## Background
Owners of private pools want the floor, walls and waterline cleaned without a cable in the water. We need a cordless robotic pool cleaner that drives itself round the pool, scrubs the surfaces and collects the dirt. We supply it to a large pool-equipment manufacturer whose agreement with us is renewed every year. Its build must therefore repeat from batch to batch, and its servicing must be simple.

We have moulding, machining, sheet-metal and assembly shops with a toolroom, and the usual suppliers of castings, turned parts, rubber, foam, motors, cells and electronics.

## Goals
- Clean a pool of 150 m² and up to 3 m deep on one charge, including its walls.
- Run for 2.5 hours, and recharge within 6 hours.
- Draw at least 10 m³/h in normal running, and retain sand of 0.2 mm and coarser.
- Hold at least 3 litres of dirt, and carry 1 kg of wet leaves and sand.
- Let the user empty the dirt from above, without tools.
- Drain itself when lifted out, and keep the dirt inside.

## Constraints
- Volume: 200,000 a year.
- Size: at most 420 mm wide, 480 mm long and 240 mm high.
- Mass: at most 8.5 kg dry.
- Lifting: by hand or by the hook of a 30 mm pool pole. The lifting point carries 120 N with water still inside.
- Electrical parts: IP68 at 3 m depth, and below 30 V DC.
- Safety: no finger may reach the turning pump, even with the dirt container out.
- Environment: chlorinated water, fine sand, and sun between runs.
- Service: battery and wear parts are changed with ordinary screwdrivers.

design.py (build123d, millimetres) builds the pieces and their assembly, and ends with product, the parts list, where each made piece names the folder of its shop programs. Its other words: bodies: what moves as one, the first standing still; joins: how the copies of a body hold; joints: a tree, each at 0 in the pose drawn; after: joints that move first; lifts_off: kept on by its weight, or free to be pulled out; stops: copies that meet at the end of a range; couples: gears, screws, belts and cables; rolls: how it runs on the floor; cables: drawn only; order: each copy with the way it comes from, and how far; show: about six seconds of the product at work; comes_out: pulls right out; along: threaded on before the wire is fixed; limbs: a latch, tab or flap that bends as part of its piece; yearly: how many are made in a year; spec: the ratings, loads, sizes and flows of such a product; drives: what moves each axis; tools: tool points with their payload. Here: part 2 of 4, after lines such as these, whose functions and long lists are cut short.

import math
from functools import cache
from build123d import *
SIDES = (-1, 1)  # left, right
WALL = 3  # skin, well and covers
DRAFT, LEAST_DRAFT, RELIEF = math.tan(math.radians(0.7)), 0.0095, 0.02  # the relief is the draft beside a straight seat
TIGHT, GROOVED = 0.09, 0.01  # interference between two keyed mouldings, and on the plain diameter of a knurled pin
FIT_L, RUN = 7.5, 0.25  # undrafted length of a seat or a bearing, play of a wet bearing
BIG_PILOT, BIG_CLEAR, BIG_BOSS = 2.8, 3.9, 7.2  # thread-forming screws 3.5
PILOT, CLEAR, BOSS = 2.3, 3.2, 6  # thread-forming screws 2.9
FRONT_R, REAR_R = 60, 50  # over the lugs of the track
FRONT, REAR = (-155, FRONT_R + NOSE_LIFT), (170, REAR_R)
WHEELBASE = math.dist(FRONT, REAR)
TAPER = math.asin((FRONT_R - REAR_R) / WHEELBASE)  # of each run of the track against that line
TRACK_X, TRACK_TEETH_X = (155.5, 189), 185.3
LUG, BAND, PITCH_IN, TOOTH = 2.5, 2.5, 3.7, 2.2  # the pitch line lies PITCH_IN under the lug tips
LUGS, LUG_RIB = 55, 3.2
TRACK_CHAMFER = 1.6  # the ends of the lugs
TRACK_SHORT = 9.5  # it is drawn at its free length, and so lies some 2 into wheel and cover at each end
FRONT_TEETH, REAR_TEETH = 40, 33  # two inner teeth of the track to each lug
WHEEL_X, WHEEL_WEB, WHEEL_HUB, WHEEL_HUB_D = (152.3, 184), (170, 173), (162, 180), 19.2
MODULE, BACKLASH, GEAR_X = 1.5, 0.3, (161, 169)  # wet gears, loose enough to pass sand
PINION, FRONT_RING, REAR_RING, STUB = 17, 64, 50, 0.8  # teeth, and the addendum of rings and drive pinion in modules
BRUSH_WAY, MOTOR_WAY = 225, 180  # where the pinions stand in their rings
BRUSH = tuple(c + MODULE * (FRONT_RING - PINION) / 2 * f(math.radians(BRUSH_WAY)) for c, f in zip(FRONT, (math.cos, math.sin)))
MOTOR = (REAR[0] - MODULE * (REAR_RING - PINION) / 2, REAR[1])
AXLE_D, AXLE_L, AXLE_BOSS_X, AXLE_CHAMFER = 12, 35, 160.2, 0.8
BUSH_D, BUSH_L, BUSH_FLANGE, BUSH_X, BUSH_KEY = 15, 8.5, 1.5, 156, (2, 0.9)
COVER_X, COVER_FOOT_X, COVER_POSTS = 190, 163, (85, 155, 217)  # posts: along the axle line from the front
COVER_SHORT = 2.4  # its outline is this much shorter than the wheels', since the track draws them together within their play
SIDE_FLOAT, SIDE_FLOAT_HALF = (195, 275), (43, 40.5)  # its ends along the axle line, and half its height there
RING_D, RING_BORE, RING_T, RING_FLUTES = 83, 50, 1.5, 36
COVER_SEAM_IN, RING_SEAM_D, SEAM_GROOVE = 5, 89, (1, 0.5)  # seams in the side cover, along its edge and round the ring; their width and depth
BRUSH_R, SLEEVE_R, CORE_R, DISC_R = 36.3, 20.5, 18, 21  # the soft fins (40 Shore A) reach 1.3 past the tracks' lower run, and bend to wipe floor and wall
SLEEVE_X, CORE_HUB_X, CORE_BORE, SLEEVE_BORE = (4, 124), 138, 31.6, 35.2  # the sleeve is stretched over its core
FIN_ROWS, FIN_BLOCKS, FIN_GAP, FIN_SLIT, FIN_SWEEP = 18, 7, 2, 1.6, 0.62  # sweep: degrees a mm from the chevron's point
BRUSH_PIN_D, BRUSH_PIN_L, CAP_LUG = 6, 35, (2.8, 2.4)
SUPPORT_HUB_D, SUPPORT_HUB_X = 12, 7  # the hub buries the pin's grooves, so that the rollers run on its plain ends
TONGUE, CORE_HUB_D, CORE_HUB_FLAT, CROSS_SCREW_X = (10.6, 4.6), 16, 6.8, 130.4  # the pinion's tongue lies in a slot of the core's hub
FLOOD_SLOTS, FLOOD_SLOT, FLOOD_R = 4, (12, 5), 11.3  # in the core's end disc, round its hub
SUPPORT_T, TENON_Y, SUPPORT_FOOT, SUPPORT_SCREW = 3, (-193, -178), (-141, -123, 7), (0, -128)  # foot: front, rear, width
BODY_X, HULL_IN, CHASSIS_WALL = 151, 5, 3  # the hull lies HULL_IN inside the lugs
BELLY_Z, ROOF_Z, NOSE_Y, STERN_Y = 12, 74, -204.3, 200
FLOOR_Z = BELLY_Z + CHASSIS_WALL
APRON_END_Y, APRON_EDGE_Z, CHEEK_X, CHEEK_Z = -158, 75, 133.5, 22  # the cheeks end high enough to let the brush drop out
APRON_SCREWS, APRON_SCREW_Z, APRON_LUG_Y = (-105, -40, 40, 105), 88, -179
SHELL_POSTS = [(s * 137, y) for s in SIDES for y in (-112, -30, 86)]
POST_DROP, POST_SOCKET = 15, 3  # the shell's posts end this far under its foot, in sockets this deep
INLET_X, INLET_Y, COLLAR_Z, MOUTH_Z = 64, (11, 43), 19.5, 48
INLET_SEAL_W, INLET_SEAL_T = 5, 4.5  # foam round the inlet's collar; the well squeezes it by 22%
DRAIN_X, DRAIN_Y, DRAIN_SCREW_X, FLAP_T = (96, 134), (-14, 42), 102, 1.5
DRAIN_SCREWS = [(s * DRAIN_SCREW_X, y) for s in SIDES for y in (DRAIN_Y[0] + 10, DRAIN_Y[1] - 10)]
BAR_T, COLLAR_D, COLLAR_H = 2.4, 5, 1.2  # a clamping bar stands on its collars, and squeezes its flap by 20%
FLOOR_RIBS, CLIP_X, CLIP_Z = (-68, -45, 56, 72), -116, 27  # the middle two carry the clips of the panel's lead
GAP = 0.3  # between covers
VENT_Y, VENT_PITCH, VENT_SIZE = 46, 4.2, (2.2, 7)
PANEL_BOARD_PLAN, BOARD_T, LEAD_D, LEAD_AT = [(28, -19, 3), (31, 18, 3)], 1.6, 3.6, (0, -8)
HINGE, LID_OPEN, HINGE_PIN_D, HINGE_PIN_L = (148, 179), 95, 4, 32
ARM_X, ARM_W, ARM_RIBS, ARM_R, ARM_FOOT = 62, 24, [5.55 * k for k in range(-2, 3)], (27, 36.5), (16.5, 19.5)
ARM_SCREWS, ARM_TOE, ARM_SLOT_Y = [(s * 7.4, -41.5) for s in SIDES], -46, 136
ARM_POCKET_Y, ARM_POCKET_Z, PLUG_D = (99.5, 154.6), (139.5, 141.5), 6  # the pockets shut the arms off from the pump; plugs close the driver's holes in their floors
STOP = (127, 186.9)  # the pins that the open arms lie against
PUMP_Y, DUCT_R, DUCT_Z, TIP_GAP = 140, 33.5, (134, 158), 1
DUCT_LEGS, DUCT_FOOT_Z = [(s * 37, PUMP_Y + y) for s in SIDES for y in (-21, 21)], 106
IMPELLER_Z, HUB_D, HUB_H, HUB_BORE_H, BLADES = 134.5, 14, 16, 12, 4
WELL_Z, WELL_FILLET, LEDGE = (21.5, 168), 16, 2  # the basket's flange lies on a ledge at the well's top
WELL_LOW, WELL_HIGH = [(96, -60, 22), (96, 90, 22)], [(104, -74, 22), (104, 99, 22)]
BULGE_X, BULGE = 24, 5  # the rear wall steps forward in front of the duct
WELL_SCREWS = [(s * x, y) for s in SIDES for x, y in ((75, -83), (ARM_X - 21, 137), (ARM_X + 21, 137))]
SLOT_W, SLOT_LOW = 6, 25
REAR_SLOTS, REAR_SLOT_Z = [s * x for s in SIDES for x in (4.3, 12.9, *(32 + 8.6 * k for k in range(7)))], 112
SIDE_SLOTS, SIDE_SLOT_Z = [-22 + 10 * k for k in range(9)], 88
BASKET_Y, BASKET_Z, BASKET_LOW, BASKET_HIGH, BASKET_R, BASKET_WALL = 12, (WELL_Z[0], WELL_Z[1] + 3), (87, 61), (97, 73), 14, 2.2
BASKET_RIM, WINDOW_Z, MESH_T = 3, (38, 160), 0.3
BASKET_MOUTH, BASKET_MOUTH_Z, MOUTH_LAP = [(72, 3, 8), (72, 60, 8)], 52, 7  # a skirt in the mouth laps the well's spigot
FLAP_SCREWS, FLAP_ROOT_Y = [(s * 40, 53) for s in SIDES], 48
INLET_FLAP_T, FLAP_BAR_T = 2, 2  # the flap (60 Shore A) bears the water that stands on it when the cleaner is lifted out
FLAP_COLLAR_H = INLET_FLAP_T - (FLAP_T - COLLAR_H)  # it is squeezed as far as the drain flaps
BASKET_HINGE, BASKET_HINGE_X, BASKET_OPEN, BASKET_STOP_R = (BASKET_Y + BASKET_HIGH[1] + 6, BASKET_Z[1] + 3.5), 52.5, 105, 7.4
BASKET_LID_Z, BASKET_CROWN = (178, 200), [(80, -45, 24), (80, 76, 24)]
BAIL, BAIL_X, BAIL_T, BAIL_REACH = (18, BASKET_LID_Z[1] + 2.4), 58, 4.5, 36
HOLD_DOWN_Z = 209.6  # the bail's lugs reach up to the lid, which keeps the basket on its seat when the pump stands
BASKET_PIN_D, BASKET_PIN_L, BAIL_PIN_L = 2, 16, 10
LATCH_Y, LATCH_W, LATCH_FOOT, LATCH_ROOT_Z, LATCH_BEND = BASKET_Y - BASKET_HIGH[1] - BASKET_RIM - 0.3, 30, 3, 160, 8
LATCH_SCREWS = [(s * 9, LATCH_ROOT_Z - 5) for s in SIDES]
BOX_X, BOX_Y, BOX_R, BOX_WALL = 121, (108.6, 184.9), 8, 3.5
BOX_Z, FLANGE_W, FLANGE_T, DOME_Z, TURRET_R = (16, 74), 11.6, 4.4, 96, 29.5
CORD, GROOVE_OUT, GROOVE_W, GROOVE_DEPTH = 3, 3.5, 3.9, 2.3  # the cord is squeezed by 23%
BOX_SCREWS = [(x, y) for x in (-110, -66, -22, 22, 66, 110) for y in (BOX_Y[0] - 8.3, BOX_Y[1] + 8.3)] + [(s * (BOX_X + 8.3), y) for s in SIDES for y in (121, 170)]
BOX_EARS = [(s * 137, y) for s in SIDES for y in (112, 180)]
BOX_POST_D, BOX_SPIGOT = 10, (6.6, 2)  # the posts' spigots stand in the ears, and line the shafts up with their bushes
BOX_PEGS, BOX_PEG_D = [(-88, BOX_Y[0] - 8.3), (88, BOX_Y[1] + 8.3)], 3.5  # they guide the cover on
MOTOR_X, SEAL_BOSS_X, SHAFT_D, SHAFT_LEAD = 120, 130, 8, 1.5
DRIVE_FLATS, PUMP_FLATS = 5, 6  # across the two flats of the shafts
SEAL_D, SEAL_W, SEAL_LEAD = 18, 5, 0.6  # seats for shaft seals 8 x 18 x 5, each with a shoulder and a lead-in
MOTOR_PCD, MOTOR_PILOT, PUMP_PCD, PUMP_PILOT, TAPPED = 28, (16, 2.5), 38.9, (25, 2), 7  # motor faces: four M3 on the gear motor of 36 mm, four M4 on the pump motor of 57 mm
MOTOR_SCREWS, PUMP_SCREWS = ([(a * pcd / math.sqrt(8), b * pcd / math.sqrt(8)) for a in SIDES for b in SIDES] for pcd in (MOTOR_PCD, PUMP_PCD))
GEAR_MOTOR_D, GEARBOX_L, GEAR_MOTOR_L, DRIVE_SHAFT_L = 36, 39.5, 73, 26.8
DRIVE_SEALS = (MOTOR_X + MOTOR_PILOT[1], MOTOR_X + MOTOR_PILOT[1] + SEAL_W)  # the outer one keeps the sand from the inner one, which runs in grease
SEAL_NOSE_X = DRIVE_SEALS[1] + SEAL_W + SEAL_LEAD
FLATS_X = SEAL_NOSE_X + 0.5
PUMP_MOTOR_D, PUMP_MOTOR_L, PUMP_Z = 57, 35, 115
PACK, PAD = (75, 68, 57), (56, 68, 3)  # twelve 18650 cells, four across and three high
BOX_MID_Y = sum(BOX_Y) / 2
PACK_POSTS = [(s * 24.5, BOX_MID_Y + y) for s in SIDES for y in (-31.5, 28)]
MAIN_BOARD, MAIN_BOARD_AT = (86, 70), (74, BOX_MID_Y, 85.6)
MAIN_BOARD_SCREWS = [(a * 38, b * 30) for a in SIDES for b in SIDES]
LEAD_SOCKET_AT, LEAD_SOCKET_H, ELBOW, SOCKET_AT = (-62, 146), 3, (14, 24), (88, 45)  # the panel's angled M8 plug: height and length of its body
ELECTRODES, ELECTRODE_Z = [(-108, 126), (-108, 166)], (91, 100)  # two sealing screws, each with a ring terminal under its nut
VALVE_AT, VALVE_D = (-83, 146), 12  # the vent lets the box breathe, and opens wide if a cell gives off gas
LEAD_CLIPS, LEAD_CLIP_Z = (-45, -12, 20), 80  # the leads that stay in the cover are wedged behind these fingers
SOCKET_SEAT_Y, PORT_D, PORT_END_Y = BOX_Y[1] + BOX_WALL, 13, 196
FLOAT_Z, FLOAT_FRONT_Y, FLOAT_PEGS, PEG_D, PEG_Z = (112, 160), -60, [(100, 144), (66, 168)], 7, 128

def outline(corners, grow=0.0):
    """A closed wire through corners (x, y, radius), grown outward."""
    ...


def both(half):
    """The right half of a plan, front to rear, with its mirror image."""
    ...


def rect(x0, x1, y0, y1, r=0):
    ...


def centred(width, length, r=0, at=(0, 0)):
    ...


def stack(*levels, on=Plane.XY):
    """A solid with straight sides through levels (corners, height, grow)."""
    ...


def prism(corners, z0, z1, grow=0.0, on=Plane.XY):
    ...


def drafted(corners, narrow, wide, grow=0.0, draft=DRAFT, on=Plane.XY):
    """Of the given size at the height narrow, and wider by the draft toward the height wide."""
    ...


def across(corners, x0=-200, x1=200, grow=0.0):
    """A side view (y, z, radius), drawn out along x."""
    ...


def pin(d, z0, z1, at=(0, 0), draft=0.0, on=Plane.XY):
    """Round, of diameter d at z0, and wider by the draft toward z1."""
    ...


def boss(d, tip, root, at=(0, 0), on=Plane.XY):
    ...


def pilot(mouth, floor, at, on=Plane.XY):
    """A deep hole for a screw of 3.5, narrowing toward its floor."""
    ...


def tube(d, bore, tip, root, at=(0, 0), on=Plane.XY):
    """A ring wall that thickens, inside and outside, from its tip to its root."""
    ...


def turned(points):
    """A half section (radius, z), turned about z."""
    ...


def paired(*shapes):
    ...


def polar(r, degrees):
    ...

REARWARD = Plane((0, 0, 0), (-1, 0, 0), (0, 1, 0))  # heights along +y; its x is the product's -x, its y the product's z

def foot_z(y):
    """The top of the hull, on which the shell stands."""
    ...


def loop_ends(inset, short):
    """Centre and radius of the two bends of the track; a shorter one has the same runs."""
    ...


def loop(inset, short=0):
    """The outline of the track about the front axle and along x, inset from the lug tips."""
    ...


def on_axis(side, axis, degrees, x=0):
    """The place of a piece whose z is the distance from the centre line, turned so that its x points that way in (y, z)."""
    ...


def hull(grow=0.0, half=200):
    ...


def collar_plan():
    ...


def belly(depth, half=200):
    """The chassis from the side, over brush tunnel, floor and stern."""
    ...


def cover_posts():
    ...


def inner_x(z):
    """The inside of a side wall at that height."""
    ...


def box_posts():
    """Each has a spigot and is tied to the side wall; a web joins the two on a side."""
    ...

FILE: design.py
def make_chassis():
    inlet = inlet_plan()
    with BuildPart() as chassis:
        add(hull(0, BODY_X))
        add(across([(NOSE_Y + 0.9, BELLY_Z, 0), (STERN_Y, BELLY_Z, 15), (STERN_Y + 2, 170, 0), (NOSE_Y - 1.3, 170, 0)]), mode=Mode.INTERSECT)
        add((pin(130, -200, 200, FRONT, on=Plane.YZ) - pin(2 * (FRONT_R - HULL_IN - WALL - 0.2), -200, 200, FRONT, on=Plane.YZ)) & across(rect(-260, APRON_END_Y + 0.2, 0, 170)), mode=Mode.SUBTRACT)  # the apron lies here
        add(belly(CHASSIS_WALL) & drafted(centred(2 * inner_x(BELLY_Z), 600), BELLY_Z, 170), mode=Mode.SUBTRACT)
        add(drafted(rect(-inner_x(BELLY_Z), inner_x(BELLY_Z), -220, -120), ROOF_Z + 1, 0) - belly(0), mode=Mode.SUBTRACT)  # brush tunnel
        # inside
        add([pin(12, foot_z(y) - POST_DROP + POST_SOCKET, FLOOR_Z - 1, (x, y), 0.02) for x, y in SHELL_POSTS] + box_posts())
        add([boss(BOSS, FLOOR_Z + 7, FLOOR_Z - 1, at) for at in DRAIN_SCREWS] + [drafted(inlet, COLLAR_Z, FLOOR_Z - 1, WALL)])
        add([drafted(support_foot(), FLOOR_Z + CHASSIS_WALL, FLOOR_Z - 1, CHASSIS_WALL) & belly(1), boss(BOSS, FLOOR_Z + 9, FLOOR_Z + 1, SUPPORT_SCREW)])  # over the foot of the brush support
        add([drafted(centred(11, 1.8, 0, (CLIP_X, y)), CLIP_Z + 5, FLOOR_Z + 1) - drafted(centred(LEAD_D, 6, 0, (CLIP_X, y)), CLIP_Z - 2, CLIP_Z + 6) for y in FLOOR_RIBS[1:3]])
        add([drafted(rect(x - 7, x + 7, APRON_LUG_Y + 0.15, APRON_LUG_Y + 2.85), APRON_SCREW_Z + 6, ROOF_Z + 1) for x in APRON_SCREWS])
        add([drafted(rect(-BODY_X + 1, BODY_X - 1, y - 0.9, y + 0.9), FLOOR_Z + 3, FLOOR_Z - 1) for y in FLOOR_RIBS])
        add(paired(*(drafted(rect(BODY_X - 9, BODY_X - 2, y - 0.6, y + 0.6), foot_z(y) - 8, FLOOR_Z - 1, draft=LEAST_DRAFT) for y in (-90, -45, 20, 45))))
        # outside, behind the wheels
        add(paired(*(boss(AXLE_D + 6, AXLE_BOSS_X, BODY_X - 1, at, Plane.YZ) for at in (FRONT, REAR)), *(boss(BUSH_D + 4.6, BUSH_X, BODY_X - 1, at, Plane.YZ) for at in (BRUSH, MOTOR)),
                   *(boss(9, COVER_FOOT_X, BODY_X - 1, at, Plane.YZ) for at in cover_posts())))
        gusset = stack((rect(7, 28, -1.2, 1.2), BODY_X - 0.5, 0), (rect(7, 9, -1, 1), AXLE_BOSS_X - 0.5, 0))
        add(paired(*(on_axis(1, at, way + 45 + 90 * k) * gusset for at, way in ((FRONT, BRUSH_WAY), (REAR, MOTOR_WAY)) for k in range(4))))
        add(paired(*(pin(AXLE_D - GROOVED, BODY_X, 170, at, on=Plane.YZ) for at in (FRONT, REAR)), *chassis_side_holes()), mode=Mode.SUBTRACT)
        add([*chassis_hollows(0), drafted(inlet, WELL_Z[0], 0), charge_hole(), *(pin(BIG_BOSS + 0.3, foot_z(y) - POST_DROP, foot_z(y), (x, y), 0.15) for x, y in SHELL_POSTS)], mode=Mode.SUBTRACT)
        add([pin(BIG_CLEAR, 60, 120, at) for at in SHELL_POSTS] + [pilot(BOX_Z[1], 58.5, at) for at in BOX_EARS] + [pin(PILOT, 0, FLOOR_Z + 5.7, at) for at in DRAIN_SCREWS], mode=Mode.SUBTRACT)
        add([prism(tenon(), ROOF_Z - 1, ROOF_Z + 5, 0.15), prism(support_foot(), 0, FLOOR_Z, GAP), pin(PILOT, 0, FLOOR_Z + 7.5, SUPPORT_SCREW)], mode=Mode.SUBTRACT)
        add([prism(centred(BIG_CLEAR, 10, 0, (x, APRON_LUG_Y)), APRON_SCREW_Z - 2, 100) for x in APRON_SCREWS], mode=Mode.SUBTRACT)
        add(paired(*(prism(rect(DRAIN_SCREW_X + 7, DRAIN_X[1] - 5, y, y + 12, 3), 0, FLOOR_Z + 1) for y in (DRAIN_Y[0] + 6 + 16 * k for k in range(3)))), mode=Mode.SUBTRACT)
    return chassis.part


def tenon():
    return rect(-SUPPORT_T / 2, SUPPORT_T / 2, *TENON_Y)


def support_foot():
    front, rear, width = SUPPORT_FOOT
    return rect(-width / 2, width / 2, front, rear)


def bush_seat(mouth, floor):
    """With a keyway toward +x."""
    return pin(BUSH_D, floor, mouth) + drafted(rect(BUSH_D / 2 - 1, BUSH_D / 2 + BUSH_KEY[1], -BUSH_KEY[0] / 2, BUSH_KEY[0] / 2), floor, mouth, 0.1, LEAST_DRAFT)


def chassis_side_holes():
    return [*(on_axis(1, at, 0) * bush_seat(BUSH_X + 2, BODY_X - 5) for at in (BRUSH, MOTOR)), *(boss(BIG_CLEAR, BODY_X - 5, 170, at, Plane.YZ) for at in cover_posts())]


def chassis_hollows(grow):
    """The posts are cored from below; the driver reaches the shell's screws through them."""
    return ([pin(8 + 2 * grow, foot_z(y) - POST_DROP - CHASSIS_WALL + grow, 0, (x, y), 0.018) for x, y in SHELL_POSTS]
            + [boss(BOX_POST_D - 4.4 + 2 * grow, BOX_Z[1] - FLANGE_T - 14 + grow, 0, at) for at in BOX_EARS])


def charge_hole():
    return pin(PORT_D + 3, PORT_END_Y, STERN_Y + 60, (-SOCKET_AT[0], SOCKET_AT[1]), on=REARWARD)


def apron_cutout():
    """The shell covers this."""
    return prism(rect(-142, 142, -191.5, -60, 48), APRON_SCREW_Z + 5, 130)


def apron_span():
    return drafted(rect(-BODY_X, BODY_X, CHEEK_Z, 130), APRON_END_Y, -260, draft=-LEAST_DRAFT, on=REARWARD)


def make_apron():
    r = FRONT_R - HULL_IN
    with BuildPart() as apron:
        add(pin(2 * r, -BODY_X, BODY_X, FRONT, on=Plane.YZ) - pin(2 * (r - WALL), -BODY_X, BODY_X, FRONT, on=Plane.YZ))
        add(apron_span(), mode=Mode.INTERSECT)
        add(prism(both([(CHEEK_X, 0, 0), (CHEEK_X, 53, 25), (110, APRON_EDGE_Z, 15)]), -260, -100, on=REARWARD), mode=Mode.SUBTRACT)  # the brush shows here
        add(apron_cutout(), mode=Mode.SUBTRACT)
        add([boss(BIG_BOSS, APRON_LUG_Y, -215, (x, APRON_SCREW_Z), REARWARD) & pin(2 * r - WALL, -BODY_X, BODY_X, FRONT, on=Plane.YZ) for x in APRON_SCREWS])
        add([pilot(APRON_LUG_Y, -197.5, (x, APRON_SCREW_Z), REARWARD) for x in APRON_SCREWS], mode=Mode.SUBTRACT)
    return apron.part


def drain_flap_plan():
    """About the middle of its two screws: corners, and the screws."""
    length = DRAIN_Y[1] - DRAIN_Y[0]
    return rect(DRAIN_X[0] - DRAIN_SCREW_X, DRAIN_X[1] - DRAIN_SCREW_X, -length / 2, length / 2, 4), [(0, y - sum(DRAIN_Y) / 2) for _, y in DRAIN_SCREWS[:2]]


def make_drain_flap():  # sucked shut by the pump, and pushed open by the water when the cleaner is lifted out
    corners, screws = drain_flap_plan()
    with BuildPart() as flap:
        add(prism(corners, 0, FLAP_T))
        with Locations(*screws):
            Hole(COLLAR_D / 2 + 0.1)
    return flap.part


def clamping_bar(corners, screws, collar_h=COLLAR_H, thickness=BAR_T):
    """Its collars stand on z = 0."""
    with BuildPart() as bar:
        add(prism(corners, collar_h, collar_h + thickness))
        add([pin(COLLAR_D, 0, collar_h, at) for at in screws])
        add([pin(CLEAR, 0, collar_h + thickness, at) for at in screws], mode=Mode.SUBTRACT)
    return bar.part


def make_drain_bar():
    return clamping_bar(centred(8, DRAIN_Y[1] - DRAIN_Y[0] - 2, 3), drain_flap_plan()[1])


def make_inlet_seal():  # keeps sand from passing the basket between chassis and well
    low, high, inner = FLOOR_Z, FLOOR_Z + INLET_SEAL_T, WALL + 0.3
    with BuildPart() as ring:
        add(prism(inlet_plan(), low, high, inner + INLET_SEAL_W) - prism(inlet_plan(), low, high, inner))
    return ring.part


# ================================================================ running gear; z is the distance from the centre line

def gear(teeth, tip, root, thinner):
    """Involute teeth at 20 degrees, one of them on the x axis; tip and root in modules from the pitch circle."""
    pitch = MODULE * teeth / 2
    base, tip, root = pitch * math.cos(math.radians(20)), pitch + tip * MODULE, pitch - root * MODULE
    involute = lambda r: math.sqrt((r / base) ** 2 - 1) - math.acos(base / r)
    half = lambda r: math.degrees((math.pi * MODULE / 2 - thinner) / (2 * pitch) + involute(pitch) - involute(max(r, base)))
    low, edges = max(root, base), []
    for turn in (k * 360 / teeth for k in range(teeth)):
        for way in SIDES:
            edges.append(Edge.make_three_point_arc(*(polar(r, turn + way * half(r)) for r in (low, (low + tip) / 2, tip))))
            edges += [Edge.make_line(polar(root, turn + way * half(root)), polar(low, turn + way * half(low)))] if low > root else []
        edges.append(Edge.make_line(polar(tip, turn - half(tip)), polar(tip, turn + half(tip))))
        edges.append(Edge.make_line(polar(root, turn + half(root)), polar(root, turn + 360 / teeth - half(root))))
    return Face(Wire(edges))


def sprocket(teeth, tip, root):
    """Corners of a wheel whose grooves take the track's inner teeth, one groove on the x axis."""
    return [(*polar(r, k * 360 / teeth + math.degrees(side / r)), 0) for k in range(teeth) for r, side in ((tip, -2.7), (root, -1.9), (root, 1.9), (tip, 2.7))]


def wheel(radius, teeth, ring):
    tip, (inner, outer), (web, back), (hub_in, hub_out) = radius - LUG - BAND, WHEEL_X, WHEEL_WEB, WHEEL_HUB
    root, bore, lip = tip - TOOTH - 0.2, tip - 4.9, TRACK_X[0] - GAP
    with BuildPart() as part:
        add(drafted(sprocket(teeth, tip, root), outer, lip, -0.24, LEAST_DRAFT))
        add(prism(sprocket(teeth, tip + 2.2, tip + 0.6), inner, lip))  # the toothed flange beside the track
        add([boss(2 * bore, GEAR_X[0] + 1, inner), boss(2 * bore, back, outer)], mode=Mode.SUBTRACT)
        with BuildSketch(Plane.XY.offset(GEAR_X[0] + 1)):
            add(gear(ring, 1.25, STUB, -BACKLASH / 2))
        extrude(amount=web - GEAR_X[0] - 1, mode=Mode.SUBTRACT)  # inner ring gear
        add([boss(WHEEL_HUB_D, hub_in, web + 1), boss(WHEEL_HUB_D, hub_out, back - 1)])
        add([Rot(0, 0, k * 45) * drafted(rect(BUSH_D / 2 + 1, bore + 1, -0.8, 0.8), hub_out - 1, back - 1) for k in range(8)])
        add([bush_seat(hub_in, hub_in + BUSH_L), pin(BUSH_D - 1.6, hub_in, hub_out), bush_seat(hub_out, hub_out - BUSH_L)], mode=Mode.SUBTRACT)
    return part.part


def make_front_wheel():
    return wheel(FRONT_R, FRONT_TEETH, FRONT_RING)


def make_rear_wheel():
    return wheel(REAR_R, REAR_TEETH, REAR_RING)


def make_axle():  # the end on z = 0 is knurled, and pressed to the floor of its boss; the side cover holds the other end
    with BuildPart() as axle:
        add(pin(AXLE_D, 0, AXLE_L))
        chamfer(axle.edges().filter_by(GeomType.CIRCLE), AXLE_CHAMFER)
    return axle.part


def make_bush():  # its flange stands on z = 0 and is shut in by the next piece; the key keeps it from turning
    r, outer, (width, height) = (AXLE_D + RUN) / 2, (BUSH_D + TIGHT) / 2, BUSH_KEY
    land = BUSH_FLANGE - 0.3 - FIT_L  # the bore is straight at the flange's end, so that a wheel's two bushes bear far apart
    with BuildPart() as bush:
        add(turned([(r + RELIEF * (BUSH_L + land), -BUSH_L), (outer - 0.3, -BUSH_L), (outer, 0.6 - BUSH_L), (outer, 0), (outer + 2, 0), (outer + 2, BUSH_FLANGE), (r + 0.3, BUSH_FLANGE), (r, land + FIT_L), (r, land)]))
        add(drafted(rect(outer - 0.6, BUSH_D / 2 + height, -width / 2, width / 2), 0, 0.6 - BUSH_L, draft=-LEAST_DRAFT))
    return bush.part


def pinion(tail, addendum):
    """Teeth, shoulder and journal from z = tail; the journal is straight in its bush, and the nub bears on the wheel's web."""
    shoulder = BUSH_X + BUSH_FLANGE + GAP
    land = shoulder - FIT_L
    with BuildPart() as part:
        with BuildSketch(Plane.XY.offset(GEAR_X[0])):
            add(gear(PINION, addendum, 1.25, BACKLASH / 2))
        extrude(amount=GEAR_X[1] - GEAR_X[0])
        add(tube(17.4, 10.4, GEAR_X[0] + 2.5, GEAR_X[1]), mode=Mode.SUBTRACT)
        add([pin(9, GEAR_X[1], WHEEL_WEB[0] - GAP), pin(15, shoulder, GEAR_X[0], draft=RELIEF), pin(AXLE_D, shoulder, land), pin(AXLE_D, land, tail, draft=-DRAFT)])
        chamfer(part.edges().group_by(Axis.Z)[0], 0.4)
    return part.part


def shaft_end(start, end, flats):
    """A motor's shaft from inside its case, with two flats from start on; a ramp and a chamfer lead the seals' lips on."""
    r, flat = SHAFT_D / 2, flats / 2
    with BuildPart() as shaft:
        add(turned([(0, -11.9), (r, -11.9), (r, end - SHAFT_LEAD), (r - 0.5, end), (0, end)]))
        add(paired(prism([(flat, start, 0), (r + 0.5, start - 2 * SHAFT_LEAD, 0), (r + 0.5, end + 1, 0), (flat, end + 1, 0)], -r - 1, r + 1, on=REARWARD)), mode=Mode.SUBTRACT)
    return shaft.part


def flatted_bore(mouth, floor, flats):
    """A slip fit on both flats, with draft toward its mouth and a lead-in."""
    section = lambda z, play: (pin(SHAFT_D + play, z, z + 1) & prism(centred(flats + play, 20), z, z + 1)).faces().sort_by(Axis.Z)[0].outer_wire()
    lead, land = mouth + 0.4, floor - FIT_L
    return Solid.make_loft([section(mouth, 0.9), section(lead, 0.05 + 2 * DRAFT * (land - lead)), section(land, 0.05), section(floor, 0.05)], ruled=True)


def make_drive_pinion():  # driven by two flats, which bear 20 MPa at the motor's rating; it lies between its bush and the wheel's web
    tail, end = FLATS_X, MOTOR_X + DRIVE_SHAFT_L + 0.2
    with BuildPart() as part:
        add(pinion(tail, STUB))
        add([flatted_bore(tail, end, DRIVE_FLATS), boss(5.4, end, WHEEL_WEB[0])], mode=Mode.SUBTRACT)
    return part.part


def cross_hole(reach):
    """For the screw through the core's hub and the pinion's tongue."""
    return pin(PILOT, -reach, reach, (0, CROSS_SCREW_X), on=REARWARD)


def make_brush_pinion():  # its shoulder stands on the core's hub, so that pinion and roller are one shaft on two bearings
    shoulder = CORE_HUB_X
    with BuildPart() as part:
        add(pinion(shoulder, 1))
        add(drafted(centred(*TONGUE, 1), shoulder, SLEEVE_X[1] + 3.2, draft=-LEAST_DRAFT))
        add([boss(5, shoulder + 2.5, WHEEL_WEB[0]), cross_hole(TONGUE[1])], mode=Mode.SUBTRACT)
    return part.part


def along_track(count):
    """Even places on the track's pitch line from the nose on; y points outward."""
    (start, front), (end, rear) = loop_ends(PITCH_IN, TRACK_SHORT)
    run = (end - start) * math.cos(TAPER)
    nose, tail = front * (math.pi / 2 + TAPER), rear * (math.pi / 2 - TAPER)
    half, way = nose + run + tail, 90 - math.degrees(TAPER)
    for k in range(count):
        s = k * 2 * half / count
        side, s = (1, s) if s <= half else (-1, 2 * half - s)
        if s < nose:
            out = 180 - math.degrees(s / front)
            x, y = polar(front, out)
        elif s < nose + run:
            out = way
            x, y = (a + b for a, b in zip(polar(front, way), polar(s - nose, way - 90)))
        else:
            out = math.degrees((half - s) / rear)
            x, y = end - start + polar(rear, out)[0], polar(rear, out)[1]
        yield Location((start + x, side * y), side * out - 90)


def make_track():
    band, inside, (inner, outer) = PITCH_IN - LUG, PITCH_IN - LUG - BAND, TRACK_X
    ribs = [(x + dx, y) for x in (-LUG_RIB, 0, LUG_RIB) for dx, y in ((-1.15, band + 1), (-0.8, PITCH_IN), (0.8, PITCH_IN), (1.15, band + 1))]
    tooth = Face(Wire.make_polygon([(-1.4, inside - TOOTH), (1.4, inside - TOOTH), (2.2, inside + 0.4), (-2.2, inside + 0.4)]))
    with BuildPart(mode=Mode.PRIVATE) as lug:
        add(Solid.extrude(Face(Wire.make_polygon([(x, y, inner) for x, y in [(4.9, band - 0.8), *ribs[-2:0:-1], (-4.9, band - 0.8)]])), (0, 0, outer - inner)))
        ends = [(PITCH_IN - TRACK_CHAMFER - 4, inner - 4), (PITCH_IN + 1, inner + TRACK_CHAMFER + 1), (PITCH_IN + 1, outer - TRACK_CHAMFER - 1), (PITCH_IN - TRACK_CHAMFER - 4, outer + 4)]
        add(across([(y, z, 0) for y, z in ends], -10, 10), mode=Mode.INTERSECT)
    with BuildPart() as track:
        with BuildSketch(Plane.XY.offset(inner)):
            add(loop(LUG, TRACK_SHORT))
            add(loop(LUG + BAND, TRACK_SHORT), mode=Mode.SUBTRACT)
        extrude(amount=outer - inner, dir=(0, 0, 1))
        add([place * lug.part for place in along_track(LUGS)])
        with BuildSketch(Plane.XY.offset(inner)):
            add([place * tooth for place in along_track(2 * LUGS)])
        extrude(amount=TRACK_TEETH_X - inner, dir=(0, 0, 1))
    return track.part


def make_side_cover():
    inset, back = LUG + BAND + GAP, COVER_X - WALL
    with BuildPart() as cover:
        with BuildSketch(Plane.XY.offset(COVER_X)):
            add(loop(inset, COVER_SHORT))
        extrude(amount=COVER_X - TRACK_TEETH_X - GAP, dir=(0, 0, -1))
        fillet(cover.edges().group_by(Axis.Z)[-1], 1.8)
        with BuildSketch(Plane.XY.offset(back)):
            add(loop(inset + 2.4, COVER_SHORT))
        extrude(amount=5, dir=(0, 0, -1), mode=Mode.SUBTRACT)
        add(pin(RING_D + 5, back - RING_T, back) - pin(RING_BORE - 5, back - RING_T, back))
        add(pin(RING_D + 0.4, COVER_X - RING_T, COVER_X) - pin(RING_BORE - 0.4, COVER_X - RING_T, COVER_X), mode=Mode.SUBTRACT)
        width, depth = SEAM_GROOVE
        with BuildSketch(Plane.XY.offset(COVER_X)):
            add(loop(inset + COVER_SEAM_IN, COVER_SHORT))
            add(loop(inset + COVER_SEAM_IN + width, COVER_SHORT), mode=Mode.SUBTRACT)
            add(Circle(RING_SEAM_D / 2 + width, mode=Mode.PRIVATE) - Circle(RING_SEAM_D / 2, mode=Mode.PRIVATE))
        extrude(amount=depth, dir=(0, 0, -1), mode=Mode.SUBTRACT)
        # sockets for the axles, guides for the track and screw bosses
        socket, oblong = WHEEL_HUB[1] + BUSH_FLANGE + GAP, centred(AXLE_D + 1.4, AXLE_D + 0.2, AXLE_D / 2, (WHEELBASE, 0))  # the rear one takes up the shrinkage
        add([boss(AXLE_D + 4, socket, back + 1), drafted(oblong, socket, back + 1, 1.9)])
        add([pin(AXLE_D + 0.2, 170, back - 0.5), prism(oblong, 170, back - 0.5)], mode=Mode.SUBTRACT)
        guide, start, end = FRONT_R - inset - TOOTH - 1.2, FRONT_R + 4, WHEELBASE - REAR_R - 4
        add([Rot(0, 0, -s * math.degrees(TAPER)) * drafted(rect(start, end, s * guide - 0.75, s * guide + 0.75), COVER_FOOT_X, back + 1) for s in SIDES])
        add([drafted(centred(1.3, 2 * (guide - x * math.tan(TAPER)), 0, (x, 0)), COVER_FOOT_X + 4, back + 1) for x in COVER_POSTS])
        add([boss(BIG_BOSS, COVER_FOOT_X, back + 1, (x, 0)) for x in COVER_POSTS])
        add([pilot(COVER_FOOT_X, back, (x, 0)) for x in COVER_POSTS], mode=Mode.SUBTRACT)
    return cover.part


def make_side_float():  # pushed on the rear boss and rib of the side cover
    (front, rear), (high, low), post = SIDE_FLOAT, SIDE_FLOAT_HALF, (COVER_POSTS[-1], 0)
    inner, outer = BODY_X + 1, COVER_X - WALL
    with BuildPart() as block:
        add(drafted([(front, -high, 5), (rear, -low, 5), (rear, low, 5), (front, high, 5)], inner, outer, draft=-0.02))
        add([pin(BIG_BOSS - 0.4, inner, outer, post, DRAFT), pin(10, COVER_FOOT_X + 1, inner, post, 0.02), drafted(centred(2.6, 100, 0, post), COVER_FOOT_X + 3, outer, draft=0.02)], mode=Mode.SUBTRACT)
    return block.part


def make_trim_ring():
    with BuildPart() as ring:
        add(turned([(RING_BORE / 2, 0), (RING_D / 2, 0), (RING_D / 2, RING_T - 0.1), (RING_D / 2 - 2, RING_T + 0.2), (RING_BORE / 2 + 2, RING_T + 0.2), (RING_BORE / 2, RING_T - 0.1)]))
        with BuildSketch(Plane.XY.offset(RING_T - 0.2)):
            with PolarLocations((RING_D + RING_BORE) / 4, RING_FLUTES):
                SlotOverall((RING_D - RING_BORE) / 2 - 5, 1.6)
        extrude(amount=1, mode=Mode.SUBTRACT)
    return ring.part


def brush_keys(grow):
    return [prism(centred(3, 2.4, 0, (0, s * CORE_R)), SLEEVE_X[0] - grow, SLEEVE_X[1] + GAP, grow) for s in SIDES]


def brush_sleeve(gap):
    """With its fins fuller all round by gap."""
    start, end = SLEEVE_X
    middle, pitch = (start + end) / 2, (end - start + FIN_GAP) / FIN_BLOCKS

    def fin(a, b):
        section = [(SLEEVE_R - 0.8, -1 - gap), (BRUSH_R + gap, -0.7 - gap), (BRUSH_R + gap, 0.7 + gap), (SLEEVE_R - 0.8, 1 + gap)]
        return Solid.make_loft([(Pos(0, 0, z) * Rot(0, 0, FIN_SWEEP * (math.hypot(z - middle, 5) - 5))) * Wire.make_polygon(section) for z in (a - gap, (a + b) / 2, b + gap)])
    blocks = [(start + k * pitch + (0.2 if k == 0 else 0), start + (k + 1) * pitch - FIN_GAP - (0.2 if k == FIN_BLOCKS - 1 else 0)) for k in range(FIN_BLOCKS)]
    whole = [fin(a, b) for a, b in blocks]
    slit = [half for a, b in blocks for half in (fin(a, (a + b - FIN_SLIT) / 2), fin((a + b + FIN_SLIT) / 2, b))]
    with BuildPart() as sleeve:
        add(pin(2 * SLEEVE_R, start, end))
        add([Rot(0, 0, row * 360 / FIN_ROWS) * block for row in range(FIN_ROWS) for block in (slit if row % 2 else whole)])
        add([pin(SLEEVE_BORE, start, end), *brush_keys(0.1)], mode=Mode.SUBTRACT)
    return sleeve.part


def make_brush_sleeve():
    return brush_sleeve(0)


def hub_slot():
    """The roller slides sideways on to the pinion's tongue, until the slot's shut end centres it."""
    return drafted(rect(-TONGUE[0] / 2 - 0.05, CORE_HUB_D / 2 + 0.3, -TONGUE[1] / 2 - 0.05, TONGUE[1] / 2 + 0.05), CORE_HUB_X, SLEEVE_X[1] + 2.8, draft=-LEAST_DRAFT)


def flood_slots():
    """The roller fills and empties through these, so that no air in it lifts the nose under water."""
    with BuildPart() as slots:
        with BuildSketch(Plane.XY.offset(SLEEVE_X[1] - 1)):
            with PolarLocations(FLOOD_R, FLOOD_SLOTS, 180 / FLOOD_SLOTS):
                SlotOverall(*FLOOD_SLOT, rotation=90)
        extrude(amount=4)
    return slots.solids()


def make_brush_core():
    start, end = SLEEVE_X[0], SLEEVE_X[1] + GAP
    with BuildPart() as core:
        add([turned([(0, start), (CORE_R, start), (CORE_R, end), (DISC_R, end + 0.2), (DISC_R, end + 3), (0, end + 3)]), *brush_keys(0)])
        add(across([(-25, 0, 0), (25, 0, 0), (25, end + 1.9, 0), (0, end + 2.2, 0), (-25, end + 1.9, 0)]), mode=Mode.INTERSECT)  # draft of the disc's face
        add(pin(CORE_HUB_D, end + 1, CORE_HUB_X) & prism(centred(20, 2 * CORE_HUB_FLAT), end, CORE_HUB_X))
        add([pin(CORE_BORE, start, start + 9), pin(CORE_BORE, start + 9, end - 0.3, draft=-LEAST_DRAFT), *flood_slots()], mode=Mode.SUBTRACT)
        add([hub_slot(), cross_hole(CORE_HUB_D / 2), drafted(centred(CAP_LUG[0] + 0.3, 2 * CAP_LUG[1] + 0.4, 0, (0, start)), CORE_R - 4, CORE_R + 2, on=REARWARD)], mode=Mode.SUBTRACT)
    return core.part


def make_brush_cap():
    face, seat, r, bore = SUPPORT_T / 2 + GAP, SLEEVE_X[0], (CORE_BORE + TIGHT) / 2, (BRUSH_PIN_D + RUN) / 2
    recess, floor, end = SUPPORT_HUB_D / 2 + 0.6, SUPPORT_HUB_X + GAP, BRUSH_PIN_L / 2
    with BuildPart() as cap:
        add(turned([(recess + 0.1, face), (DISC_R, face), (DISC_R, seat), (r, seat), (r, seat + 5.4), (r - 0.4, seat + 6), (r - 1.8, seat + 6), (r - 2, seat),
                    (recess + 2.1, seat), (recess + 2, floor + 2), (bore + 2.1, floor + 2), (bore + 2, end), (bore + 0.05, end), (bore, floor + 0.4 + FIT_L), (bore, floor + 0.4), (bore + 0.4, floor), (recess, floor)]))
        add(prism(rect(-CAP_LUG[0] / 2, CAP_LUG[0] / 2, r - 1, CORE_R - 0.5), seat, seat + CAP_LUG[1]))  # in a notch of the core
    return cap.part


def make_brush_support():  # its tenon stands in the tunnel's roof, and one screw from below holds its foot
    (y, z), (front, rear), heel = BRUSH, TENON_Y, SUPPORT_FOOT[0] + 1.5
    with BuildPart() as support:
        add(across([(y - 8, z - 8, 7.5), (heel - 2, BELLY_Z, 0), (heel + 1, BELLY_Z, 0), (heel, BELLY_Z + 10, 0), (y + 10, z + 4, 10), (rear + 4, ROOF_Z, 0), (front - 4, ROOF_Z, 0)], -SUPPORT_T / 2, SUPPORT_T / 2))
        add([prism(tenon(), ROOF_Z, ROOF_Z + CHASSIS_WALL + 1), prism(support_foot(), BELLY_Z, FLOOR_Z), *paired(boss(SUPPORT_HUB_D, SUPPORT_HUB_X, 1, BRUSH, Plane.YZ))])
        add([pin(BRUSH_PIN_D - GROOVED, -SUPPORT_HUB_X, SUPPORT_HUB_X, BRUSH, on=Plane.YZ), pin(CLEAR, BELLY_Z, FLOOR_Z, SUPPORT_SCREW)], mode=Mode.SUBTRACT)
    return support.part


# ================================================================ well and basket

@cache
def well_body(grow):
    """The room in the well, or that grown by a wall."""
    low, high = WELL_Z
    with BuildPart() as body:
        add(stack((both(WELL_LOW), low - grow, grow), (both(WELL_HIGH), high, grow - LEDGE)))
        fillet(body.edges().group_by(Axis.Z)[0], WELL_FILLET + grow)
        bulge = lambda y: both([(BULGE_X - 3, y - BULGE, 3.5), (BULGE_X + 12, y + 10, 0)])
        add(stack((bulge(WELL_LOW[1][1] + 1.5), 10, -grow), (bulge(WELL_HIGH[1][1] - LEDGE), high, -grow)), mode=Mode.SUBTRACT)
    return body.part


def inlet_plan():
    return rect(-INLET_X, INLET_X, *INLET_Y, 8)


def well_mouth(grow, top=MOUTH_Z, lead=0):
    """The inlet's spigot, or its bore; lead is the chamfer at its top."""
    levels = [(10, 0), (top - 2 * lead, 0), (top, lead)] if lead else [(10, 0), (top, 0)]
    return stack(*((inlet_plan(), z, grow - less + 0.03 * (WELL_Z[0] - z)) for z, less in levels))


def arm_pocket(grow):
    """The room in which the right hinge arm swings, or that grown by a wall."""
    plan = rect(ARM_X - ARM_W / 2 - 0.5, ARM_X + ARM_W / 2 + 0.5, *ARM_POCKET_Y)
    return drafted(plan, WELL_Z[1], ARM_POCKET_Z[0 if grow else 1], grow, -LEAST_DRAFT)


def arm_screws():
    return [(s * ARM_X + x, HINGE[0] + y) for s in SIDES for x, y in ARM_SCREWS]

def make_well():
    top, (y, z), (stop_y, stop_z) = WELL_Z[1], HINGE, STOP
    wall = WELL_HIGH[1][1] + WALL
    with BuildPart() as well:
        add(well_body(WALL))
        # the rim on which the shell stands, its ears, and the pockets of the hinge arms
        add([prism(collar_plan(), top - 3, top, WALL + 1.5), *(prism(rect(x - 5, x + 5, v - 4.6, v + 12, 4), top - 3, top) for x, v in WELL_SCREWS if v < 0)])
        add(paired(prism(rect(ARM_X - 25.4, ARM_X + 25.4, wall - 12, ARM_POCKET_Y[1] + 3.4, 3), top - 3, top), arm_pocket(2.2)))
        # the cheeks between which the hinge arms turn
        side = across([(y + 5, top, 0), (y + 4.3, z + 4.3, 4.2), (stop_y + 7, z + 4.3, 0), (stop_y + 4.8, stop_z + 5, 4), (stop_y - 4.8, stop_z + 5, 4), (wall + 8, top, 0)])
        for x in (ARM_X + s * (ARM_W / 2 + 1.9) for s in SIDES):
            plan = rect(x - 1.4, x + 1.4, 80, 170)
            add(paired(stack((plan, top, 0), (plan, 194, -0.3)) & side))
        add([well_body(0), *paired(arm_pocket(0))], mode=Mode.SUBTRACT)
        add([pin(PLUG_D, *ARM_POCKET_Z, at) for at in arm_screws()] + [pin(2, *ARM_POCKET_Z, (s * ARM_X, y)) for s in SIDES], mode=Mode.SUBTRACT)  # for the driver; drains
        add(well_mouth(WALL, lead=1) & prism(centred(300, 300), WELL_Z[0] - 1, 60))
        add([well_mouth(0), prism(inlet_plan(), FLOOR_Z, COLLAR_Z, WALL + 0.4)], mode=Mode.SUBTRACT)  # the chassis' collar stands in this rebate
        add([drafted(rect(x - SLOT_W / 2, x + SLOT_W / 2, SLOT_LOW, REAR_SLOT_Z, 2.5), 65, 110, -0.3, 0.01, REARWARD) for x in REAR_SLOTS], mode=Mode.SUBTRACT)
        add(paired(*(drafted(rect(v - SLOT_W / 2, v + SLOT_W / 2, SLOT_LOW, SIDE_SLOT_Z, 2.5), 75, 110, -0.2, 0.01, Plane.YZ) for v in SIDE_SLOTS)), mode=Mode.SUBTRACT)
        add([*paired(pin(HINGE_PIN_D + RUN, 40, 90, HINGE, on=Plane.YZ), pin(HINGE_PIN_D - GROOVED, 40, 90, STOP, on=Plane.YZ)), *(pin(BIG_CLEAR, top - 4, top + 1, at) for at in WELL_SCREWS)], mode=Mode.SUBTRACT)
    return well.part


def basket_half(z):
    """Half the basket's outer width and length at that height."""
    share = (z - BASKET_Z[0]) / (BASKET_Z[1] - BASKET_Z[0])
    return [low + share * (high - low) for low, high in zip(BASKET_LOW, BASKET_HIGH)]


def basket_plan(z):
    return centred(*(2 * half for half in basket_half(z)), BASKET_R, (0, BASKET_Y))


@cache
def basket_body(depth):
    low, high = BASKET_Z[0] + depth, BASKET_Z[1]
    with BuildPart() as body:
        add(stack((basket_plan(low), low, -depth), (basket_plan(high), high, -depth)))
        fillet(body.edges().group_by(Axis.Z)[0], 8 - depth)
    return body.part


def basket_mouth(depth):
    return stack((both(BASKET_MOUTH), BASKET_Z[0] - 1, 0.8 - depth), (both(BASKET_MOUTH), BASKET_MOUTH_Z - depth, -depth))


def windows(axis, count, latch=False):
    """Corners (along the wall, z) of the windows in a wall."""
    def edge(k, z):
        return (basket_half(z)[axis] - BASKET_R - 2) * (2 * k / count - 1)
    low = WINDOW_Z[0]
    tops = [WINDOW_Z[1] - (13 if latch and k == count // 2 else 0) for k in range(count)]
    return [[(edge(k, low) + 3, low, 5), (edge(k + 1, low) - 3, low, 5), (edge(k + 1, top) - 3, top, 5), (edge(k, top) + 3, top, 5)] for k, top in enumerate(tops)]


def long_windows(side):
    return [prism(corners, BASKET_Y + side * 54, BASKET_Y + side * 90, on=REARWARD) for corners in windows(0, 3, side < 0)]


def short_windows():
    return [Pos(0, BASKET_Y) * across(corners, 78, 110) for corners in windows(1, 2)]


def hinge_bore(start):
    """The eyes of the basket's hinge are closed rings, since the lid on its stop levers the pins upward."""
    return pin(BASKET_PIN_D + RUN, start, 70, BASKET_HINGE, on=Plane.YZ)


def latch_slot():
    return prism(rect(-LATCH_W / 2 - GAP, LATCH_W / 2 + GAP, LATCH_Y - LATCH_FOOT - GAP, LATCH_Y + GAP), WELL_Z[1], BASKET_Z[1])


def cloths(thickness):
    """The room of the four cloths, round which the basket is moulded."""
    return [mesh_place(axis, side) * prism(mesh_plan(axis), 0, thickness) for axis in (0, 1) for side in SIDES]


def make_basket():
    top, (y, z), roof = BASKET_Z[1], BASKET_HINGE, BASKET_MOUTH_Z - BASKET_WALL
    with BuildPart() as basket:
        add(basket_body(0))
        add(prism(collar_plan(), WELL_Z[1], top, -GAP) - latch_slot())  # this flange shuts the well, and the suction draws it down on its ledge
        add([boss(BOSS, LATCH_Y, LATCH_Y + 7, at, REARWARD) for at in LATCH_SCREWS])
        add([across([(y - 8, WINDOW_Z[1] + 1, 0), (y + 2.8, top - 3, 0), (y + 2.8, z + 2.8, 2.7), (y - 2.8, z + 2.8, 2.7), (y - 2.8, top, 0), (y - 7, top, 0)], x - 1.4, x + 1.4)
             for x in (s * BASKET_HINGE_X + dx for s in SIDES for dx in (-6.7, 6.7))])
        add(basket_body(BASKET_WALL) - basket_mouth(0), mode=Mode.SUBTRACT)
        add(basket_mouth(BASKET_WALL), mode=Mode.SUBTRACT)
        add([boss(BOSS, BASKET_MOUTH_Z - 7, BASKET_MOUTH_Z - 1, at) for at in FLAP_SCREWS])
        add(drafted(inlet_plan(), MOUTH_Z - MOUTH_LAP, roof + 0.5, WALL + 1.2) - well_mouth(WALL + GAP, roof))
        add(prism(inlet_plan(), 45, 55, -1), mode=Mode.SUBTRACT)
        add([*long_windows(-1), *long_windows(1), *paired(*short_windows())], mode=Mode.SUBTRACT)
        add(cloths(2 * MESH_T), mode=Mode.SUBTRACT)
        add([*(pin(PILOT, 40, 55, at) for at in FLAP_SCREWS), *(pin(PILOT, -70, -50, at, on=REARWARD) for at in LATCH_SCREWS), hinge_bore(-70)], mode=Mode.SUBTRACT)
    return basket.part


def mesh_plan(axis):
    """Corners of the cloth on a long (0) or short (1) wall, about the middle of its lower edge."""
    low, high = WINDOW_Z[0] - 4, WINDOW_Z[1] + 4
    height = math.hypot(high - low, basket_half(high)[1 - axis] - basket_half(low)[1 - axis])
    return both([(basket_half(low)[axis] - BASKET_R - 0.5, 0, 2), (basket_half(high)[axis] - BASKET_R - 0.5, height, 2)])


def mesh_place(axis, side):
    low, high = WINDOW_Z[0] - 4, WINDOW_Z[1] + 4
    out = Vector(0, side) if axis == 0 else Vector(side, 0)
    foot, head = (Vector(0, BASKET_Y, z) + out * (basket_half(z)[1 - axis] - BASKET_WALL + MESH_T) for z in (low, high))
    along = out.cross(Vector(0, 0, 1))
    return Plane(foot, along, along.cross(head - foot)).location


def make_long_mesh():  # polyester, 180 um; drawn without its pores
    with BuildPart() as mesh:
        add(prism(mesh_plan(0), 0, MESH_T))
    return mesh.part


def make_short_mesh():
    with BuildPart() as mesh:
        add(prism(mesh_plan(1), 0, MESH_T))
    return mesh.part


def inlet_flap_plan():
    return rect(-INLET_X - 4, INLET_X + 4, INLET_Y[0] - 4, FLAP_SCREWS[0][1] + 6, 6)


def make_inlet_flap():
    with BuildPart() as flap:
        add(prism(inlet_flap_plan(), 0, INLET_FLAP_T))
        with Locations(*FLAP_SCREWS):
            Hole(COLLAR_D / 2 + 0.1)
    return flap.part


def make_flap_bar():
    return clamping_bar(centred(2 * INLET_X, 8, 3, (0, FLAP_SCREWS[0][1] + 0.5)), FLAP_SCREWS, FLAP_COLLAR_H, FLAP_BAR_T)


def basket_dome(depth):
    plan, (ledge, top) = basket_plan(BASKET_Z[1]), BASKET_LID_Z
    dish = centred(2 * BAIL_X - 20, 2 * BAIL_REACH - 16, 24, (0, BAIL[0] - 12))
    with BuildPart() as dome:
        add(drafted(plan, ledge - depth, BASKET_Z[1], BASKET_RIM - 0.3 - depth))
        add(stack((plan, ledge - depth, -1 - 0.6 * depth), (both(BASKET_CROWN), top - depth, -0.6 * depth)))
        add(stack((dish, top - 12 - depth, 0.6 * depth - 8), (dish, top - depth, 0.6 * depth)), mode=Mode.SUBTRACT)  # room for the fingers under the bail
    return dome.part


def make_basket_lid():
    y, z = BASKET_HINGE
    back, up = polar(BASKET_STOP_R, BASKET_OPEN - math.degrees(math.asin((z - BASKET_Z[1]) / BASKET_STOP_R)))
    with BuildPart() as lid:
        add(basket_dome(0))
        add([across([(y - 4.5, z - 2.4, 0), (y + 2.4, z - 2.4, 1), (y + 2.4, z + 2.4, 0), (y + back, z + up, 0), (y - 0.8, z + up, 0), (y - 4.5, z + 2.4, 0)],
                    s * BASKET_HINGE_X - 5, s * BASKET_HINGE_X + 5) for s in SIDES])  # knuckles; their lugs stop on the basket's flange
        add(paired(across([(BAIL[0] - 5, BASKET_LID_Z[1] - 1, 0), (BAIL[0] + 5, BASKET_LID_Z[1] - 1, 0), (BAIL[0] + 3, HOLD_DOWN_Z, 2.5), (BAIL[0] - 3, HOLD_DOWN_Z, 2.5)], BAIL_X + GAP, BAIL_X + GAP + 2.8)))
        add(basket_dome(2), mode=Mode.SUBTRACT)
        add([pin(BASKET_PIN_D - GROOVED, -70, 70, BASKET_HINGE, on=Plane.YZ), pin(BASKET_PIN_D + RUN, -70, 70, BAIL, on=Plane.YZ)], mode=Mode.SUBTRACT)
        with BuildSketch(Plane.XY.offset(BASKET_LID_Z[1] - 5)):
            with Locations((0, BAIL[0] - BAIL_REACH - 16)), GridLocations(VENT_PITCH, 0, 3, 1):
                SlotOverall(VENT_SIZE[1], 1.6, rotation=90)
        extrude(amount=10, mode=Mode.SUBTRACT)
    return lid.part


def make_bail():  # about its pins
    half, plan = BAIL_T / 2, [(BAIL_X, -BAIL_REACH, 22), (BAIL_X, 30, 0)]
    with BuildPart() as bail:
        add(stack((both(plan), -half, -0.05), (both(plan), 0, 0), (both(plan), half, -0.05)))
        add(prism(both([plan[0], (BAIL_X, 50, 0)]), -half, half, -7), mode=Mode.SUBTRACT)
        add(across([(-60, -half, 0), (half, -half, half - 0.05), (half, half, half - 0.05), (-60, half, 0)]), mode=Mode.INTERSECT)
        add(pin(BASKET_PIN_D - GROOVED, -70, 70, on=Plane.YZ), mode=Mode.SUBTRACT)
    return bail.part


def make_basket_latch():
    y, hook, foot = LATCH_Y, BASKET_LID_Z[0] + 0.4, LATCH_SCREWS[0][1]
    with BuildPart() as latch:
        add(across([(y, foot - 5, 0), (y, hook, 0), (y + 2.3, hook, 0), (y + 2.3, hook + 0.8, 0), (y - 0.6, hook + 4.6, 0), (y - 1.6, hook + 7, 0), (y - 3.6, hook + 7, 0), (y - 1.6, hook + 1, 0),
                    (y - 1.6, LATCH_ROOT_Z - 0.2, 0), (y - LATCH_FOOT, foot + 3.4, 0), (y - LATCH_FOOT, foot - 5, 0)], -LATCH_W / 2, LATCH_W / 2))
        add([pin(CLEAR, y - 5, y + 1, at, on=REARWARD) for at in LATCH_SCREWS], mode=Mode.SUBTRACT)
    return latch.part


# ================================================================ sealed box and pump

BOX_PLAN = rect(-BOX_X, BOX_X, *BOX_Y, BOX_R)


def seal_seat(floor, mouth, at=(0, 0), on=Plane.XY):
    """With its lead-in at the mouth."""
    lead = mouth - math.copysign(SEAL_LEAD, mouth - floor)
    return pin(SEAL_D, floor, lead, at, on=on) + pin(SEAL_D, lead, mouth, at, 0.6, on)


def box_side_holes():
    return [pin(MOTOR_PILOT[0], MOTOR_X - 1, DRIVE_SEALS[0], MOTOR, on=Plane.YZ), seal_seat(DRIVE_SEALS[0], SEAL_NOSE_X, MOTOR, Plane.YZ),
            *(pin(3.2, MOTOR_X - 1, SEAL_BOSS_X, (MOTOR[0] + a, MOTOR[1] + b), on=Plane.YZ) for a, b in MOTOR_SCREWS)]


def ear_sockets():
    """The front ones fit their spigots, one of them as a slot across the body; the rear ones are loose."""
    (d, height), low = BOX_SPIGOT, BOX_Z[1] - FLANGE_T
    return [prism(centred(d + x, d + y, d / 2, at), low, low + height) for at, (x, y) in zip(BOX_EARS, ((0.1, 0.1), (0.8, 0.8), (1, 0.1), (1, 0.8)))]


def socket_hole():
    return pin(8.2, BOX_Y[1] - 3, PORT_END_Y, (-SOCKET_AT[0], SOCKET_AT[1]), on=REARWARD)


def box_room(depth=0.0):
    return stack((BOX_PLAN, BOX_Z[0] + BOX_WALL - depth, depth - 0.6), (BOX_PLAN, BOX_Z[1], depth))


def seat_rib(plan, low, high):
    """Up from the box's floor, and upright only where something seats on it."""
    return stack((plan, BOX_Z[0] + BOX_WALL - 1, 0.25), (plan, low, 0), (plan, high, 0))


def make_motor_box():
    top, floor, port = BOX_Z[1], BOX_Z[0] + BOX_WALL, (-SOCKET_AT[0], SOCKET_AT[1])
    with BuildPart() as box:
        add(box_room(BOX_WALL))
        fillet(box.edges().group_by(Axis.Z)[0], 3)
        add(drafted(BOX_PLAN, top - FLANGE_T, top, FLANGE_W))
        add([drafted(centred(20, 12, 5, (x - math.copysign(4, x), y)), top - FLANGE_T, top) for x, y in BOX_EARS] + [boss(BOSS, top - 11, top - 1, at) for at in BOX_SCREWS])
        add([pin(BOX_PEG_D, top, top + 3.5, at) + pin(BOX_PEG_D, top + 3.5, top + 5.5, at, -0.35) for at in BOX_PEGS])
        add(paired(boss(SEAL_D + 6, SEAL_BOSS_X, BOX_X + 1, MOTOR, Plane.YZ), boss(SEAL_D + 4, SEAL_NOSE_X, SEAL_BOSS_X, MOTOR, Plane.YZ), *(boss(7, SEAL_BOSS_X, BOX_X + 1, (MOTOR[0] + a, MOTOR[1] + b), Plane.YZ) for a, b in MOTOR_SCREWS)))
        add(boss(PORT_D + 4.6, PORT_END_Y, BOX_Y[1] + 1, port, REARWARD))
        add(box_room(), mode=Mode.SUBTRACT)
        add(paired(*(seat_rib(rect(MOTOR_X, BOX_X + 1, MOTOR[0] + a - 2.5, MOTOR[0] + a + 2.5), MOTOR[1] - 17, MOTOR[1] + 13) for a, _ in MOTOR_SCREWS[::2])))  # for the motors
        add(seat_rib(rect(SOCKET_AT[0] - 6, SOCKET_AT[0] + 6, BOX_Y[1] - 0.8, BOX_Y[1] + 1), SOCKET_AT[1] - 6.5, SOCKET_AT[1] + 5.5))  # for the socket's nut
        add(paired(drafted(rect(PACK[0] / 2 + 0.5, PACK[0] / 2 + 2.3, BOX_Y[0] - 1, BOX_Y[1] + 1), floor + 12, floor - 1),
                   *(drafted(centred(1.6, 5, 0, (22, BOX_MID_Y + s * (PACK[1] / 2 + 3.2))), floor + 34, floor - 1) for s in SIDES)))  # cradle of the pack
        add(prism(BOX_PLAN, top - GROOVE_DEPTH, top, GROOVE_OUT + GROOVE_W / 2) - prism(BOX_PLAN, top - GROOVE_DEPTH, top, GROOVE_OUT - GROOVE_W / 2), mode=Mode.SUBTRACT)
        add([*paired(*box_side_holes()), socket_hole(), boss(PORT_D, SOCKET_SEAT_Y, PORT_END_Y, port, REARWARD)], mode=Mode.SUBTRACT)
        add([pin(PILOT + 0.1, top, top - 12, at, -LEAST_DRAFT) for at in BOX_SCREWS] + [pin(BIG_CLEAR, top - 6, top, at) for at in BOX_EARS] + ear_sockets(), mode=Mode.SUBTRACT)
    return box.part


def dome(grow):
    """The room under the box's cover, with the turret of the pump motor; or that grown by a wall."""
    roof = DOME_Z - BOX_WALL
    return stack((BOX_PLAN, BOX_Z[1], grow), (BOX_PLAN, roof + grow, grow - 0.7)) + pin(2 * (TURRET_R + grow), PUMP_Z + grow * 7 / 6, roof - 1, (0, PUMP_Y), 0.02)


PUMP_SEAT_Z = PUMP_Z + BOX_WALL * 7 / 6
PUMP_BOSS_Z = IMPELLER_Z - 1.5
PUMP_SEALS = (PUMP_Z + PUMP_PILOT[1] + SEAL_LEAD + 0.2, PUMP_BOSS_Z - SEAL_LEAD - SEAL_W)  # one from each side against a shoulder, with grease between


def main_board_screws():
    return [(MAIN_BOARD_AT[0] + x, MAIN_BOARD_AT[1] + y) for x, y in MAIN_BOARD_SCREWS]


def make_box_cover():
    low, roof = BOX_Z[1], DOME_Z - BOX_WALL
    with BuildPart() as cover:
        add(dome(BOX_WALL))
        add(drafted(BOX_PLAN, low + 3.5, low, FLANGE_W))
        add(paired(*(tube(PEG_D, 3.6, PEG_Z, roof + 1, at) for at in FLOAT_PEGS)))
        add([boss(SEAL_D + 5, PUMP_BOSS_Z, PUMP_Z + 1, (0, PUMP_Y)), *(boss(BOSS, DUCT_FOOT_Z, roof + 1, at) for at in DUCT_LEGS), *(boss(7.5, ELECTRODE_Z[1], roof + 1, at) for at in ELECTRODES)])
        add(dome(0), mode=Mode.SUBTRACT)
        add([boss(BOSS, MAIN_BOARD_AT[2], roof + 1, at) for at in main_board_screws()] + [tube(7, 3.6, BOX_Z[0] + BOX_WALL + PACK[2] + PAD[2] - 0.9, roof + 1, at) for at in PACK_POSTS])
        add([drafted(centred(6, 1.8, 0, (x, BOX_Y[1] - 2.8)), LEAD_CLIP_Z, roof + 1) for x in LEAD_CLIPS] + [boss(7.5, ELECTRODE_Z[0], roof + 1, at) for at in ELECTRODES])
        add([pin(PUMP_PILOT[0], PUMP_Z - 1, PUMP_SEALS[0] - SEAL_LEAD, (0, PUMP_Y)), seal_seat(PUMP_SEALS[0] + SEAL_W, PUMP_SEALS[0] - SEAL_LEAD, (0, PUMP_Y)),
             pin(SEAL_D - 2.4, PUMP_Z, PUMP_BOSS_Z, (0, PUMP_Y)), seal_seat(PUMP_SEALS[1], PUMP_BOSS_Z, (0, PUMP_Y))], mode=Mode.SUBTRACT)
        add([pin(10.2, roof - 1, 110, LEAD_SOCKET_AT), pin(VALVE_D + 0.2, roof - 1, 110, VALVE_AT), *(pin(4.2, PUMP_Z - 1, 125, (a, PUMP_Y + b)) for a, b in PUMP_SCREWS)], mode=Mode.SUBTRACT)
        add([pin(CLEAR, low, low + 4, at) for at in BOX_SCREWS] + [pin(3.2, *ELECTRODE_Z, at) for at in ELECTRODES], mode=Mode.SUBTRACT)
        add([prism(centred(BOX_PEG_D + 0.15 + slot, BOX_PEG_D + 0.15, BOX_PEG_D / 2, at), low, low + 4) for at, slot in zip(BOX_PEGS, (0, 0.6))], mode=Mode.SUBTRACT)
        add([pin(PILOT, DOME_Z, 110, at) for at in DUCT_LEGS] + [pin(PILOT, 80, roof + 1.7, at) for at in main_board_screws()], mode=Mode.SUBTRACT)
    return cover.part


def make_box_gasket():
    path = outline(BOX_PLAN, GROOVE_OUT)
    with BuildPart() as gasket:
        with BuildSketch(Plane(path @ 0, z_dir=path % 0)):
            Circle(CORD / 2)
        sweep(path=path)
    return gasket.part


def make_pack_pad():
    with BuildPart() as pad:
        add(prism(centred(*PAD[:2], 4), 0, PAD[2]))
    return pad.part


def make_charge_cap():  # its head stands on z = 0, outside the stern
    r, tip = PORT_D / 2 + 0.4, SOCKET_SEAT_Y + 2.6 - STERN_Y - 1
    with BuildPart() as cap:
        add(turned([(0, 0), (r - 2.2, 0), (r - 2, tip), (r - 0.6, tip), (r, tip + 1), (r, 0), (11, 0), (11, 1.5), (10, 2.4), (0, 2.4)]))
        add(prism(rect(-4, 4, 0, 18, 3), 0, 1.5))  # pull tab
    return cap.part
